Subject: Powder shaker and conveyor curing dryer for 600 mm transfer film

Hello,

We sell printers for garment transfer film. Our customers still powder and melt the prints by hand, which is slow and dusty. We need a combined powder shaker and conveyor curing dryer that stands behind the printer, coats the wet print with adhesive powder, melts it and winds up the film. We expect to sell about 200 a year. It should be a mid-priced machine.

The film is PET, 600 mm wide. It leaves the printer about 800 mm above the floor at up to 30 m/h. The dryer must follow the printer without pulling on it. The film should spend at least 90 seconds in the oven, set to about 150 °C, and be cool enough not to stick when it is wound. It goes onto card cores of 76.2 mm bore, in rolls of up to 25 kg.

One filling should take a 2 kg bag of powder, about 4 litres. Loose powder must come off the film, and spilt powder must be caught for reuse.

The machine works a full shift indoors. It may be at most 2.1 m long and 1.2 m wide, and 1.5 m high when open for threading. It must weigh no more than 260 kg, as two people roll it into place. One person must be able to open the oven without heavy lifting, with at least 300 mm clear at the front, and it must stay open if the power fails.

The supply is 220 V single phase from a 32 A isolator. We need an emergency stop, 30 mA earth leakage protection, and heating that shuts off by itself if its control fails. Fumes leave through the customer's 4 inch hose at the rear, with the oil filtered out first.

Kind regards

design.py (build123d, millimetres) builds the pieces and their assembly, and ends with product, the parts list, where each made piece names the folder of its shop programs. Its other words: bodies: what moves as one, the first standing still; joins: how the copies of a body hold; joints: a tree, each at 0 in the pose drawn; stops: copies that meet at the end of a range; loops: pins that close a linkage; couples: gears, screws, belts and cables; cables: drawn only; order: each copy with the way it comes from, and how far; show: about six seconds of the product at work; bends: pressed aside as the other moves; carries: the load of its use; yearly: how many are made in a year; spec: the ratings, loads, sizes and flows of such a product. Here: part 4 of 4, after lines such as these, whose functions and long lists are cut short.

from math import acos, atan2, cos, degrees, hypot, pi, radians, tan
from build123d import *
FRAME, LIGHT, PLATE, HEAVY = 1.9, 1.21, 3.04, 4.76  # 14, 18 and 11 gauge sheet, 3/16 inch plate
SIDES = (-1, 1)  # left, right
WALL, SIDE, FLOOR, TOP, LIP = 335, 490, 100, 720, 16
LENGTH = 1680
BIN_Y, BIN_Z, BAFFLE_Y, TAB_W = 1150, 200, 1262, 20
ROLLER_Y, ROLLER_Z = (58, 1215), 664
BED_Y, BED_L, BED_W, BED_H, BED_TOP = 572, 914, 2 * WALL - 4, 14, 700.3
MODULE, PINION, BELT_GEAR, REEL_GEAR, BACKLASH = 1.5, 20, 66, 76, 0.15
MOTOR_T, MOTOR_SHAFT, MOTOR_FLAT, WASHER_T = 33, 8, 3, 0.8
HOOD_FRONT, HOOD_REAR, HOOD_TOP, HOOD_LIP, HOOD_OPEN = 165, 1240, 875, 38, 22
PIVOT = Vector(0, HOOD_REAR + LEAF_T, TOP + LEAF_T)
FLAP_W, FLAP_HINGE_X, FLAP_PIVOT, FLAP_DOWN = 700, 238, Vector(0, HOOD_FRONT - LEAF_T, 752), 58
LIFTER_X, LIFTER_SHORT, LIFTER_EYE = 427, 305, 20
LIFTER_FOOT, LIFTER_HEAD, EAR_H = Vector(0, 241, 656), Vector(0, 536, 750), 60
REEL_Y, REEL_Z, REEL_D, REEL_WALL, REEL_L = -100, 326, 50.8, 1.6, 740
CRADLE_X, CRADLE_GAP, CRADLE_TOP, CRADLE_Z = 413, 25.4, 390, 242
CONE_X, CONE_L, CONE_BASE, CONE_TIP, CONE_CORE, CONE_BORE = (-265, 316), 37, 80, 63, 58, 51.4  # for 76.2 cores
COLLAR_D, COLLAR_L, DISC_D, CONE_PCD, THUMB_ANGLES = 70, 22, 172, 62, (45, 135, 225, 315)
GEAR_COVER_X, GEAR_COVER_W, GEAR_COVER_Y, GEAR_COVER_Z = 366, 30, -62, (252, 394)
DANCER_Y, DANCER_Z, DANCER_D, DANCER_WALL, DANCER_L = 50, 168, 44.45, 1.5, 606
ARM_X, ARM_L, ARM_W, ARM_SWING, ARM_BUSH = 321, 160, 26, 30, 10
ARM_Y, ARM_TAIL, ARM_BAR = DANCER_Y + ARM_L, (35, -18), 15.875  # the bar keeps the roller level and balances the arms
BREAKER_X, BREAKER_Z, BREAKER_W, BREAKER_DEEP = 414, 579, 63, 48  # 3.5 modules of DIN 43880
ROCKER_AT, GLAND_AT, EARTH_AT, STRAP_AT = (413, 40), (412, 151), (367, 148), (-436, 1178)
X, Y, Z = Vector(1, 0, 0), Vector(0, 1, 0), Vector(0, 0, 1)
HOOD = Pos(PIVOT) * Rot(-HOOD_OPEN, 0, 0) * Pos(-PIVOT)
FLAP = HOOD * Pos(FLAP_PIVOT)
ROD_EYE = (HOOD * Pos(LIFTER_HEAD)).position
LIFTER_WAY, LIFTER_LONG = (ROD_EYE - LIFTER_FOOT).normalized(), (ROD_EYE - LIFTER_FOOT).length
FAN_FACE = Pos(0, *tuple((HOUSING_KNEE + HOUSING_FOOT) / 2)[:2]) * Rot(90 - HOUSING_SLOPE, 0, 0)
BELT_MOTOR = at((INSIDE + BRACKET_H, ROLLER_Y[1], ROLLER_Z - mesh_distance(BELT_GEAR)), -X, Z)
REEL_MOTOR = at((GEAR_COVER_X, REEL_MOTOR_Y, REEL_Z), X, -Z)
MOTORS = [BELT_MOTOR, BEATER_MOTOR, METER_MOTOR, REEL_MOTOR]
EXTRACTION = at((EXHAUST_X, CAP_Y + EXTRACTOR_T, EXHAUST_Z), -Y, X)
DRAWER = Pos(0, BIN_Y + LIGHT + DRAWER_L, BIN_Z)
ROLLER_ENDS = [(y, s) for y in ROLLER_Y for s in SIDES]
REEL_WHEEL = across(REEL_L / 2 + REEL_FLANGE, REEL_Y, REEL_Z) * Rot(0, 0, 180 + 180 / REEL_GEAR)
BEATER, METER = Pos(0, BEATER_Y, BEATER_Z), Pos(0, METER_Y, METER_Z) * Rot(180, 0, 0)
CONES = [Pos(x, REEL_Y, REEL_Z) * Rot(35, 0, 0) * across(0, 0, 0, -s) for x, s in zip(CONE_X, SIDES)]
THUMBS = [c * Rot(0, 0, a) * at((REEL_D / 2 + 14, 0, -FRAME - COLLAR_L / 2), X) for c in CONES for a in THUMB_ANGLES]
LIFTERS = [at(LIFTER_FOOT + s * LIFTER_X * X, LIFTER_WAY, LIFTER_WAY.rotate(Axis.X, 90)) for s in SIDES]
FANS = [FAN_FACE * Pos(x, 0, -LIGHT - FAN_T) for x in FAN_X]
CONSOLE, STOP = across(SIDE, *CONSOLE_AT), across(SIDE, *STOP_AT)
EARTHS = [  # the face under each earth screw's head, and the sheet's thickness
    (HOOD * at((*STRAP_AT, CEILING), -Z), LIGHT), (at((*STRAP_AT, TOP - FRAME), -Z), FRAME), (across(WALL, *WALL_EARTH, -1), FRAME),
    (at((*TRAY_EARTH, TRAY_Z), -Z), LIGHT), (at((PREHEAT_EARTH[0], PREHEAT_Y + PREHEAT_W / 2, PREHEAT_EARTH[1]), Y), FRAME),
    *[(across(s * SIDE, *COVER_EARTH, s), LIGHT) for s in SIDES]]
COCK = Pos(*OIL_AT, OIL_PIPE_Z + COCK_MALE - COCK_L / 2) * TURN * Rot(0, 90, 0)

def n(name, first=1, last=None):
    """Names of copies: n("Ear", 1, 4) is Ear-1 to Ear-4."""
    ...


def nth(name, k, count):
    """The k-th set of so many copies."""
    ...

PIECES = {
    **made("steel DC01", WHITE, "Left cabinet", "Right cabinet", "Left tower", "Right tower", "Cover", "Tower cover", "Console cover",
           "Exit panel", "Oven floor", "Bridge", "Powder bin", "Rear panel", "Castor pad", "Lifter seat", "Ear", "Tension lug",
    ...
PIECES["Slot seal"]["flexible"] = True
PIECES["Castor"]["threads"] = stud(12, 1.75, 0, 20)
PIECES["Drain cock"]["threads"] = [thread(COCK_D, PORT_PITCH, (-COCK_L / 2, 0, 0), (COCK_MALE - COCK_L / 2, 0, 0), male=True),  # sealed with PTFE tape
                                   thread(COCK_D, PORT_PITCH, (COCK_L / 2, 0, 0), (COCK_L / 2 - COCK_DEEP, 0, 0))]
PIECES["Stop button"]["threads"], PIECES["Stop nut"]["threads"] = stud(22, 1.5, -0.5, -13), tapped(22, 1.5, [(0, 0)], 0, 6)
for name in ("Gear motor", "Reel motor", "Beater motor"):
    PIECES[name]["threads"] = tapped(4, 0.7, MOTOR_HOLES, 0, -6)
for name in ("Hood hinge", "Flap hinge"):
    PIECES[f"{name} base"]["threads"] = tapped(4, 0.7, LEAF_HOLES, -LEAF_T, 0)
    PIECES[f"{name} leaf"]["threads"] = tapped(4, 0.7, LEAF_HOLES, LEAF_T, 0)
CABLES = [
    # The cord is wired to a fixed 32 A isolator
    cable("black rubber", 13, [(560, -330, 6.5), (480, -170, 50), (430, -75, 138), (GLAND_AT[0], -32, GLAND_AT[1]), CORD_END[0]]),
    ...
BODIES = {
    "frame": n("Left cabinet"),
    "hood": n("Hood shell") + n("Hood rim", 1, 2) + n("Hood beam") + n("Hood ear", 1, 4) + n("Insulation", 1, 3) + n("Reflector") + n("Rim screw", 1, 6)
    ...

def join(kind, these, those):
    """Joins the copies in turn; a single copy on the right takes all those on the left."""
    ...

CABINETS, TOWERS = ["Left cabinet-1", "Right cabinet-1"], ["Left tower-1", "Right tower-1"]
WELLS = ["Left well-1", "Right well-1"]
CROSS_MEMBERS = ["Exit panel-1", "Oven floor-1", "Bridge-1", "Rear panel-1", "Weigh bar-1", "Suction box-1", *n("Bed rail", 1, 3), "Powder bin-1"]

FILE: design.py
# Welds are TIG: stitched on sheet, and run through round the tubes, at the ears and lugs, and along the hopper, wells and ducts.
# The corners of cabinets, towers, wells, ducts, drawer, lamp tray and hood shell are welded shut as well
# Set screws, shoulder screws, and the screws of motors, hinges, beater and bearing blocks also have thread locker
JOINS = [
    *[j for k in (1, 2) for j in join("weld", CROSS_MEMBERS + [TOWERS[k - 1]] + n("Castor pad", 2 * k - 1, 2 * k) + n("Lifter seat", k)
                                      + n("Tension lug", k) + n("Front post", k) + n("Cradle side", 2 * k - 1, 2 * k) + n("Drawer rail", k)
                                      + [WELLS[k - 1]], [CABINETS[k - 1]])],
    *join("weld", n("Lifter seat", 1, 2), WELLS),
    *join("weld", ["Suction duct-1", "Fume duct-1", "Filter frame-1", "Filter cap-1"], CABINETS[:1]),
    *join("weld", ["Filter frame-1", "Exhaust pipe-1", "Tray front-1"], ["Fume duct-1", "Exhaust flange-1", "Lamp tray-1"]),
    *join("weld", n("Drain pipe"), n("Fume duct")),
    *join("weld", n("Swing arm", 1, 2), n("Arm bar")),
    *[j for k in (1, 2) for j in join("weld", n("Ear", 2 * k - 1, 2 * k), n("Lifter seat", k)) + join("weld", n("Hopper wall", 1, 2), [TOWERS[k - 1]])
      + join("weld", n("Cradle side", 2 * k - 1, 2 * k), n("Cradle cap", k)) + join("weld", n("Cradle side", 2 * k - 1, 2 * k), n("Cradle nose", k))
      + join("weld", n("Roller end", 2 * k - 1, 2 * k), n("Roller tube", k))],
    *join("weld", n("Hood ear", 1, 4) + n("Hood shell"), n("Hood beam")),
    *join("weld", n("Hood rim", 1, 2) + n("Hinge plate", 1, 2), n("Hood shell")),
    *join("weld", n("Flap cheek", 1, 2), n("Flap")),
    *join("weld", ["Left housing end-1", "Right housing end-1"], n("Fan housing")),
    *join("weld", n("Reel end", 1, 2), n("Reel tube")),
    *join("press", n("Inner ring", 1, 4), n("Roller end", 1, 4)),
    *[j for k in (1, 2) for j in join("press", nth("Arm bush", k, 2), n("Swing arm", k))
      + join("glue", nth("Shaft seal", k, 2) + n("Slot seal", k), [CABINETS[k - 1], TOWERS[k - 1]])],
    *join("press", n("End cap", 1, 2), n("Reel end", 1, 2)),
    *join("press", n("Spring pin") * 2, ["Belt gear-1", "Roller end-4"]),
    *join("glue", n("Sleeve"), n("Reel end", 2)),  # retaining compound
    *join("glue", n("Tension end", 1, 2), n("Tension tube")),  # epoxy
    *join("glue", n("Brush", 1, 2), n("Hopper wall", 1, 2)),
    *join("glue", n("Insulation", 1, 3), n("Hood shell")),
    *join("glue", n("Heater mat"), n("Preheat plate")),
    *join("clamp", n("Clip", 1, 14), [lamp for lamp in n("Infrared lamp", 1, 5) + n("Lower lamp", 1, 2) for s in SIDES]),
    *join("snap", n("E-clip", 1, 4), n("Pivot pin", 1, 4)),
    *join("snap", n("Hole plug", 1, 4), CABINETS + WELLS),
    *join("snap", n("Grommet") + n("Grommet", 6, 9), ["Left cabinet-1", "Tray front-1", "Weigh bar-1", *WELLS]),
    *join("snap", n("Grommet", 2, 5) + n("Large grommet") + n("Rocker switch"), CABINETS[1:]),
    *join("snap", n("Controller"), n("Console cover")),
    *join("rests", n("Hopper lid") * 2 + n("Bed") * 3, n("Hopper wall", 1, 2) + n("Bed rail", 1, 3)),
]


def hinge(name, point, axis=X, on="frame", **more):
    return {"name": name, "type": "hinge", "on": on, "moves": name, "at": list(point), "axis": list(axis), **more}


def slide(name, point, axis, travel, on="frame", **more):
    return {"name": name, "type": "slide", "on": on, "moves": name, "at": list(point), "axis": list(axis), "range": travel, **more}


def way(place, axis=Z):
    return (place * Pos(axis)).position - place.position


STROKE = LIFTER_LONG - (LIFTER_HEAD - LIFTER_FOOT).length
CONES_APART = CONE_X[1] - CONE_X[0] - 2 * CONE_L
LEFT_CONE = [FRAME + COLLAR_L - CONE_X[0] - (CRADLE_X - CRADLE_GAP / 2 - FRAME - 3.1), CONES_APART]  # from the head of a saddle screw to the other cone
RIGHT_CONE = [-CONES_APART, GEAR_COVER_X - MOTOR_T - FRAME - CONE_X[1]]  # from the other cone to the reel's motor
JOINTS = [
    *[joint for k, (side, place) in enumerate(zip(("left", "right"), LIFTERS), 1) for joint in (
        hinge(f"{side} lifter", place.position),
        slide(f"{side} rod", place.position, LIFTER_WAY, [-STROKE, 0], f"{side} lifter",
              holds_by=[f"Lifter tube-{k}", f"Lifter rod-{k}"]))],
    hinge("hood", PIVOT),  # it opens from the cabinets' tops until the lifters' end switches trip; both lifters drive it
    hinge("flap", FLAP.position, on="hood", range=[0, FLAP_DOWN], holds_by=["Flap hinge base-1", "Flap hinge leaf-1"]),
    hinge("belt drive", BELT_MOTOR.position),
    hinge("drive roller", (0, ROLLER_Y[1], ROLLER_Z)),
    hinge("exit roller", (0, ROLLER_Y[0], ROLLER_Z)),
    hinge("reel drive", REEL_MOTOR.position),
    hinge("reel", (0, REEL_Y, REEL_Z)),  # it also lifts out of its open saddles, and the left cone then slides off for a new core
    slide("left cone", CONES[0].position, X, LEFT_CONE, "reel", holds_by=["Thumb screw-1", "Reel tube-1"]),
    slide("right cone", CONES[1].position, X, RIGHT_CONE, "reel", holds_by=["Thumb screw-5", "Reel tube-1"]),
    hinge("beater", BEATER.position, holds_by=["Beater motor-1", "Beater motor shaft-1"]),
    hinge("metering", METER.position),
    hinge("tension arm", (0, ARM_Y, DANCER_Z), -X, range=[0, ARM_SWING], holds_by="load"),  # the film lifts it
    hinge("tension roller", (0, DANCER_Y, DANCER_Z), on="tension arm"),
    *[hinge(f"fan {k}", place.position, way(place)) for k, place in enumerate(FANS, 1)],
    hinge("extractor", EXTRACTION.position, Y),
    hinge("rocker", (*ROCKER_AT, TOP + 2), range=[-10, 10], holds_by="hand"),  # its own spring brings it back to off
    hinge("breaker", (BREAKER_X, FRAME + 4, BREAKER_Z), range=[0, 35], holds_by=["Breaker-1", "Breaker toggle-1"]),
    slide("emergency stop", STOP.position, -X, [0, 5], holds_by=["Stop button-1", "Stop head-1"]),
    hinge("drain", COCK.position, -X, range=[0, 90], holds_by=["Drain cock-1", "Cock handle-1"]),
    slide("drawer", DRAWER.position, Y, [0, LENGTH - BIN_Y], comes_out=True),
]


def put(copies, *moves, **more):
    """A step of assembly; the moves lead from the copies' place outward."""
    if len(moves) == 1:
        return {"put": copies, "from": list(moves[0].normalized()), "travel": moves[0].length, **more}
    return {"put": copies, **({"path": [list(m) for m in moves]} if moves else {}), **more}


def group(name, *steps):
    return {"group": name, "steps": list(steps)}


def each_side(steps):
    return [step for k, s in enumerate(SIDES, 1) for step in steps(k, s * X)]


def motor_steps(k, motor, shaft, mount):
    """A motor is screwed to its bracket or cover on the bench."""
    out = way(MOTORS[k - 1])
    return [put([motor, shaft]), put([mount], 40 * out), put(nth("Motor washer", k, 4), 60 * out), put(nth("Motor screw", k, 4), 60 * out)]


def earth_steps(k, room=40):
    out = way(EARTHS[k - 1][0])
    return [put(n("Earth screw", k), room * out), put(n("Earth washer", k), -room * out), put(n("Earth nut", k), -room * out)]


HOOD_UP, HOOD_BACK, FAN_OUT = way(HOOD), way(HOOD, Y), way(FAN_FACE)
ORDER = [
    # Welded frame
    put(CABINETS[:1]), put(CROSS_MEMBERS[:-1], 50 * X), put(CROSS_MEMBERS[-1:], 700 * X), put(CABINETS[1:], 50 * X),
    put(TOWERS[:1], 50 * Z), put(n("Hopper wall", 1, 2), 50 * X), put(TOWERS[1:], 170 * X),
    *each_side(lambda k, out: [
        put(nth("Castor pad", k, 2), 30 * Z, 170 * out), put(n("Tension lug", k), 20 * (Y - Z), 170 * out), put(n("Front post", k), 50 * out),
        group(f"seat {k}", put(n("Lifter seat", k)), put(nth("Ear", k, 2), 30 * Y)), put([f"@seat {k}"], -30 * Z, 170 * out),
        put([WELLS[k - 1]], -20 * Z, 170 * out), put(n("Drawer rail", k), -40 * out, -30 * Z, 560 * Y),
        group(f"cradle {k}", put(n("Cradle side", 2 * k - 1)), put(n("Cradle cap", k) + n("Cradle nose", k), 30 * out),
              put(n("Cradle side", 2 * k), 30 * out)), put([f"@cradle {k}"], -50 * Y)]),
    group("fume duct", put(n("Fume duct")), put(n("Filter frame"), 20 * Y)), put(["@fume duct"], -20 * Z, -170 * X),
    put(n("Drain pipe"), -70 * Z), put(["Suction duct-1", "Filter cap-1"], -170 * X),

    put(n("Castor", 1, 4) + n("Castor foot", 1, 4), -40 * Z), *each_side(lambda k, out: [put(nth("Castor nut", k, 2), 30 * Z, 170 * out)]),
    # Conveyor
    *[step for k in (1, 2) for step in (
        group(f"roller {k}", put(n("Roller tube", k)), put(n("Roller end", 2 * k - 1), -30 * X), put(n("Roller end", 2 * k), 30 * X)),
        put([f"@roller {k}"], 900 * X))],
    *[step for k, ((y, s), block) in enumerate(zip(ROLLER_ENDS, n("Take-up block", 1, 2) + n("Bearing block", 1, 2)), 1) for step in (
        put(n("Inner ring", k) + n("Outer ring", k), 60 * s * X, -15 * Z + 10 * Y, 110 * s * X), put([block], 60 * s * X, -15 * Z + 10 * Y, 110 * s * X),
        put(nth("Block bolt", k, 4)[::s][::2], -25 * s * X, -10 * Z, (BED_Y - y) / 2.4 * Y, 150 * Z), put(nth("Block bolt", k, 4)[::s][1::2], -25 * s * X, 100 * Z))],
    *each_side(lambda k, out: [put(n("Take-up guide", k), 60 * out, -15 * Z + 8 * Y, 110 * out), put(nth("Guide nut", k, 4), 40 * out, -15 * Z, 130 * out)]),
    put(n("Tension screw", 1, 2), -80 * Y), put(n("Hole plug", 1, 2), -20 * Y), put(n("Bed"), 100 * Z),
    group("lamp tray", put(n("Lamp tray")), put(n("Tray front"), 20 * X), put(n("Grommet", 6), 30 * X), *earth_steps(4, 70),
          put(n("Clip", 11, 14) + ["Cut-out-2", "Thermocouple-2"], 70 * Z), put(n("Clip screw", 11, 14), 70 * Z), put(n("Tray nut", 1, 2), -20 * Z),
          put(n("Lower lamp", 1, 2), 60 * Z)),
    put(["@lamp tray"], 900 * X), put(n("Tray screw", 1, 2), 170 * X),
    put(["Belt-1", "Belt seam-1"] + n("Belt edge", 1, 2), in_place="threaded"),
    put(n("Belt gear"), 40 * X, -25 * Z, 100 * X), put(n("Spring pin"), 70 * Y, -30 * Z, 150 * X),
    group("belt motor", *motor_steps(1, "Gear motor-1", "Motor shaft-1", "Motor bracket-1"), put(n("Pinion"), -50 * X), put(n("Small set screw"), 30 * Z)),
    put(["@belt motor"], -15 * Z, 170 * X), put(nth("Bracket screw", 1, 2), 160 * X),
    # Suction and fumes
    *earth_steps(2), put(n("Blower"), -15 * Y, -170 * X), put(n("Blower screw", 1, 3), -170 * X),
    group("exhaust", put(n("Exhaust flange")), put(n("Exhaust pipe"), 20 * Y)), put(["@exhaust"], -34 * Y, -170 * X),
    put(["Extractor fan-1", "Extractor rotor-1"], -170 * X),
    *[put(n("Exhaust screw", 1, 4)[k::2], 60 * Y, 15 * s * Z, -170 * X) for k, s in enumerate(SIDES)],
    put(n("Filter"), -170 * X), put(n("Filter screw", 1, 4), -30 * X), put(["Drain cock-1", "Cock handle-1"], -20 * Z),
    # Powder end
    *each_side(lambda k, out: [put(nth("Shaft seal", k, 2), -30 * out, -40 * Z)]), put(["Beater shaft-1", "Metering shaft-1"], 900 * X),
    put(n("Bush", 1, 2), -170 * X), put(n("Bush screw", 1, 4), -170 * X),
    put(n("Load cell"), 290 * Z, 300 * Y), put(n("Cell screw", 1, 2), -130 * Z, 200 * Y), put(n("Grommet", 7), 30 * Y),
    put(n("Weighing cradle"), 20 * Y, 255 * Z, 300 * Y), put(n("Cell screw", 3, 4), 280 * Z, 300 * Y),
    put(n("Sensor", 2), -50 * Y, 250 * Z, 220 * Y), put(n("Sensor nut", 2), 60 * Y, 250 * Z),
    put(n("Beater frame"), 10 * Z, 100 * Y, 125 * Z, 320 * Y), put(n("Beater screw", 1, 3), 450 * Z), put(n("Brush", 1, 2), -60 * Z),
    group("beater motor", *motor_steps(2, "Beater motor-1", "Beater motor shaft-1", "Motor bracket-2")),
    group("metering motor", *motor_steps(3, "Gear motor-2", "Motor shaft-2", "Motor bracket-3")),
    put(["@beater motor"], 170 * X), put(["@metering motor"], 170 * X), put(n("Bracket screw", 3, 6), 160 * X),
    put(n("Small set screw", 3), 30 * Z), put(n("Small set screw", 4), -30 * Z), put(n("Hopper lid"), 40 * Z),
    group("preheater", put(n("Preheat plate")), put(n("Heater mat"), -40 * Z), *earth_steps(5)), put(["@preheater"], 100 * Y + 5 * Z, 60 * Y),
    *each_side(lambda k, out: [put(nth("Preheat screw", k, 2), 170 * out)]),
    group("drawer", put(n("Drawer")), put(n("Handle", 3), 20 * Y), put(n("Handle screw", 5, 6), -30 * Y)), put(["@drawer"], 560 * Y),
    # Hood
    group("flap", put(n("Flap")), *each_side(lambda k, out: [put(n("Flap cheek", k), 20 * out)])),
    group("guard", put(n("Wire guard")), *each_side(lambda k, out: [put(n("Side rail", k), 40 * out)])),
    group("liner", put(n("Reflector")), put(n("Clip", 1, 10) + n("Cut-out") + n("Thermocouple") + n("Cable clamp"), -100 * HOOD_UP),
          put(n("Clip screw", 1, 10) + n("Clamp screw"), -100 * HOOD_UP), put(n("Roof nut", 1, 2), 20 * HOOD_UP), *earth_steps(1, 100),
          put(n("Infrared lamp", 1, 5), -80 * HOOD_UP), put(["@guard"], -100 * HOOD_UP), put(n("Rail screw", 1, 6), -100 * HOOD_UP)),
    group("beam", put(n("Hood beam")), put(n("Hood ear", 1, 4), -20 * HOOD_UP)),
    group("hood", put(n("Hood shell")), put(["@beam"], -170 * HOOD_UP), put(n("Hinge plate", 1, 2), -50 * HOOD_BACK, -100 * HOOD_UP),
          put(n("Hood rim", 1, 2), -40 * HOOD_UP), put(n("Insulation", 1, 3), -170 * HOOD_UP),
          *each_side(lambda k, out: [put(n("Handle", k), 20 * out), put(nth("Handle screw", k, 2), -50 * out, 30 * HOOD_BACK, -100 * HOOD_UP)]),
          put(n("Hood hinge base", 1, 2) + n("Hood hinge leaf", 1, 2), 30 * HOOD_BACK), put(n("Hood leaf screw", 1, 4), -30 * HOOD_BACK),
          put(n("Flap hinge base", 1, 2) + n("Flap hinge leaf", 1, 2), -30 * HOOD_BACK), put(n("Hinge screw", 1, 4), 30 * HOOD_BACK),
          put(["@liner"], -100 * HOOD_UP), put(n("Rim screw", 1, 6), -30 * HOOD_UP),
          put(["@flap"], -60 * HOOD_BACK), put(n("Hinge screw", 5, 8), -70 * HOOD_BACK)),
    *earth_steps(3), put(n("Oven gland"), -30 * Z, 100 * X), put(n("Oven gland nut"), 30 * Z), put(n("Large grommet"), 30 * Z),
    put(n("Grommet"), -30 * X), put(n("Grommet", 2, 4), 30 * X), put(n("Grommet", 5), -30 * Y), put(n("Grommet", 8, 9), -30 * Z),
    *each_side(lambda k, out: [put([f"Lifter {part}-{k}" for part in ("drive", "tube", "rod")], 60 * Y, 300 * Z),
                               put(n("Pivot pin", k), 100 * out), put(n("E-clip", k), -20 * Z, 45 * out, 20 * Z, 60 * out),
                               put(n("Hole plug", k + 2), 40 * out), put(n("Slot seal", k), in_place="threaded")]),
    put(["@hood"], 400 * Z),
    *each_side(lambda k, out: [put(nth("Hood base screw", k, 2), -30 * Z, 170 * out),
                               put(n("Pivot pin", k + 2), -34 * out, -100 * HOOD_UP), put(n("E-clip", k + 2), -80 * Z)]),
    # Cooling and winding
    group("fans", put(n("Fan housing")), put(n("Left housing end"), -30 * X), put(n("Right housing end"), 30 * X),
          *each_side(lambda k, out: [put(n("Bow", k), 20 * out), put(nth("Bow screw", k, 2), -30 * out)]),
          put(n("Fan guard", 1, 4) + n("Guard foam", 1, 4), 20 * FAN_OUT), put(n("Fan", 1, 4) + n("Fan rotor", 1, 4), -80 * FAN_OUT),
          put(n("Fan screw", 1, 16), -60 * FAN_OUT)),
    put(["@fans"], -150 * Y), put(n("Housing screw", 1, 4), 30 * Y),
    group("reel motor", *motor_steps(4, "Reel motor-1", "Reel motor shaft-1", "Gear cover-1"), put(n("Pinion", 2), 40 * X), put(n("Small set screw", 2), -20 * Z)),
    put(["@reel motor"], -160 * Y), put(n("Gear cover screw", 1, 2), 30 * Y),
    put(["Left saddle-1", "Right saddle-1"], 100 * Z, -100 * Y), *each_side(lambda k, out: [put(nth("Saddle screw", k, 2), -30 * out)]),
    put(["Sensor-1", "Sensor-3"], -50 * X), put(["Sensor nut-1", "Sensor nut-3"], 170 * X),
    group("tension arm", put(n("Arm bar")), *each_side(lambda k, out: [put(n("Swing arm", k), 20 * out), put(nth("Arm bush", k, 2), -20 * out)])),
    put(["@tension arm"], -400 * Y), *each_side(lambda k, out: [put(n("Arm pin", k), -50 * out), put(n("Arm nut", k), 170 * out)]),
    group("tension roller", put(n("Tension tube")), *each_side(lambda k, out: [put(n("Tension end", k), 40 * out)])),
    put(["@tension roller"], -250 * Y),
    *each_side(lambda k, out: [put(n("Tension pin", k), 200 * out),
                               group(f"cone {k}", put(n("Cone", k)), put(n("Disc", k), 20 * out), put(n("Collar", k), 20 * out),
                                     put(nth("Collar screw", k, 3), 40 * out))]),
    group("reel", put(n("Reel tube")), *each_side(lambda k, out: [put(n("Reel end", k), 30 * out)]),
          *each_side(lambda k, out: [put([f"@cone {k}"], 290 * out)]), *[put(n("Thumb screw", k), 25 * way(p)) for k, p in enumerate(THUMBS, 1)],
          put(n("Reel gear"), 130 * X), put(n("Set screw"), 20 * way(REEL_WHEEL, X)), put(n("Sleeve"), 110 * X),
          *each_side(lambda k, out: [put(n("End cap", k), 40 * out)])),
    put(["@reel"], 28 * Z - 200 * Y, turn={"at": [0, REEL_Y + MODULE * REEL_GEAR / 2, REEL_Z + 1], "axis": list(X), "angle": -14}),  # its gear rolls into mesh
    # Controls and covers
    group("breaker", put(n("Breaker plate")), put(n("Breaker rail"), -20 * Y), put(n("Plate screw", 1, 2), -20 * Y),
          put([f"Breaker{part}-1" for part in ("", " toggle", " test button", " flag")], 80 * X)),
    put(["@breaker"], 50 * Y, 130 * X), put(n("Breaker screw", 1, 4), -70 * Y),
    put(["Rocker switch-1", "Rocker-1"], 40 * Z), put(n("Cable gland"), -40 * Y), put(["Gland nut-1", "Earth stud-1"], 25 * Y, 25 * Y + 50 * Z, 150 * X),
    put(n("Lock washer"), -30 * Y), put(n("Stud nut"), -30 * Y),
    put(["Contactor-1", "Power supply-1", "Fuse block-1"] + n("Solid state relay", 1, 2), 170 * X), put(n("Module screw", 1, 10), 170 * X),
    *each_side(lambda k, out: [group(f"cover {k}", put(n("Cover", k)), *earth_steps(5 + k)), put([f"@cover {k}"], 30 * out)]),
    group("console", put(n("Console cover")), put(["Controller-1"], 60 * X), put(["Stop button-1", "Stop head-1"], 30 * X),
          put(n("Stop nut"), -30 * X), put(n("Stop contacts"), -30 * X)),
    put(n("Tower cover"), -30 * X), put(["@console"], 60 * X),
    *each_side(lambda k, out: [put(nth("Cover screw", k, 12), 30 * out)]),
]

product = {
    "name": "Film powder shaker and conveyor curing dryer",
    "yearly": 200,
    "pieces": PIECES,
    "bodies": BODIES,
    "joins": JOINS,
    "joints": JOINTS,
    "loops": [{"between": [f"{side} rod", "hood"], "at": list(ROD_EYE + s * LIFTER_X * X), "axis": list(X)} for side, s in zip(("left", "right"), SIDES)],
    "couples": [
        {"follows": "drive roller", "drive": "belt drive", "ratio": -PINION / BELT_GEAR, "between": ["Belt gear-1", "Pinion-1"]},
        {"follows": "exit roller", "drive": "drive roller", "between": ["Roller tube-1", "Roller tube-2"], "belt": "Belt-1"},  # edges and seam go round with it
        {"follows": "reel", "drive": "reel drive", "ratio": -PINION / REEL_GEAR, "between": ["Reel gear-1", "Pinion-2"]},
    ],
    "stops": [
        {"joint": "left rod", "at": -STROKE, "between": ["Reflector-1", "Left cabinet-1"]},
        {"joint": "flap", "at": 0, "between": ["Flap hinge leaf-1", "Flap hinge base-1"]},
        {"joint": "flap", "at": FLAP_DOWN, "between": ["Flap cheek-1", "Hood shell-1"]},
        *[{"joint": "tension arm", "at": a, "between": ["Tension pin-1", "Left cabinet-1"]} for a in (0, ARM_SWING)],
        *[{"joint": "left cone", "at": x, "between": met} for x, met in zip(LEFT_CONE, (["Collar-1", "Saddle screw-2"], ["Cone-1", "Cone-2"]))],
        *[{"joint": "right cone", "at": x, "between": met} for x, met in zip(RIGHT_CONE, (["Cone-2", "Cone-1"], ["Disc-2", "Reel motor-1"]))],
        {"joint": "drawer", "at": 0, "between": ["Drawer-1", "Powder bin-1"]},
    ],
    "bends": [[f"Slot seal-{k}", f"Lifter {part}-{k}"] for k in (1, 2) for part in ("tube", "rod")],
    "cables": CABLES,
    "order": ORDER,
    "show": [
        {"light": True, "seconds": 0.6},
        {"move": {"belt drive": -1188, "reel drive": 1368, "metering": 720, "beater": 2160, "tension arm": 18, "tension roller": 540,
                  "extractor": 2880, **{f"fan {k}": 2880 for k in (1, 2, 3, 4)}}, "seconds": 2.5, "steady": True},
        {"move": {"rocker": 10}, "seconds": 0.2},
        {"move": {"left rod": -STROKE, "tension arm": 0}, "seconds": 1.8},
        {"move": {"flap": FLAP_DOWN, "rocker": 0}, "seconds": 0.9},
    ],
    "carries": [{"on": ["Reel tube-1"], "newtons": 300}],
    "spec": {
        "volts": 220, "watts": 5950, "grams": 228000, "size": [1896, 1053, 1317],
        "hot": {"Heater mat-1": 60, **dict.fromkeys(n("Infrared lamp", 1, 5), 550), **dict.fromkeys(n("Lower lamp", 1, 2), 350)},
        "work": [{"drive": "left rod", "by": "motor", "out": "hood", "travel": HOOD_OPEN, "rated": 2 * 1500}],  # the two lifters as one
    },
}
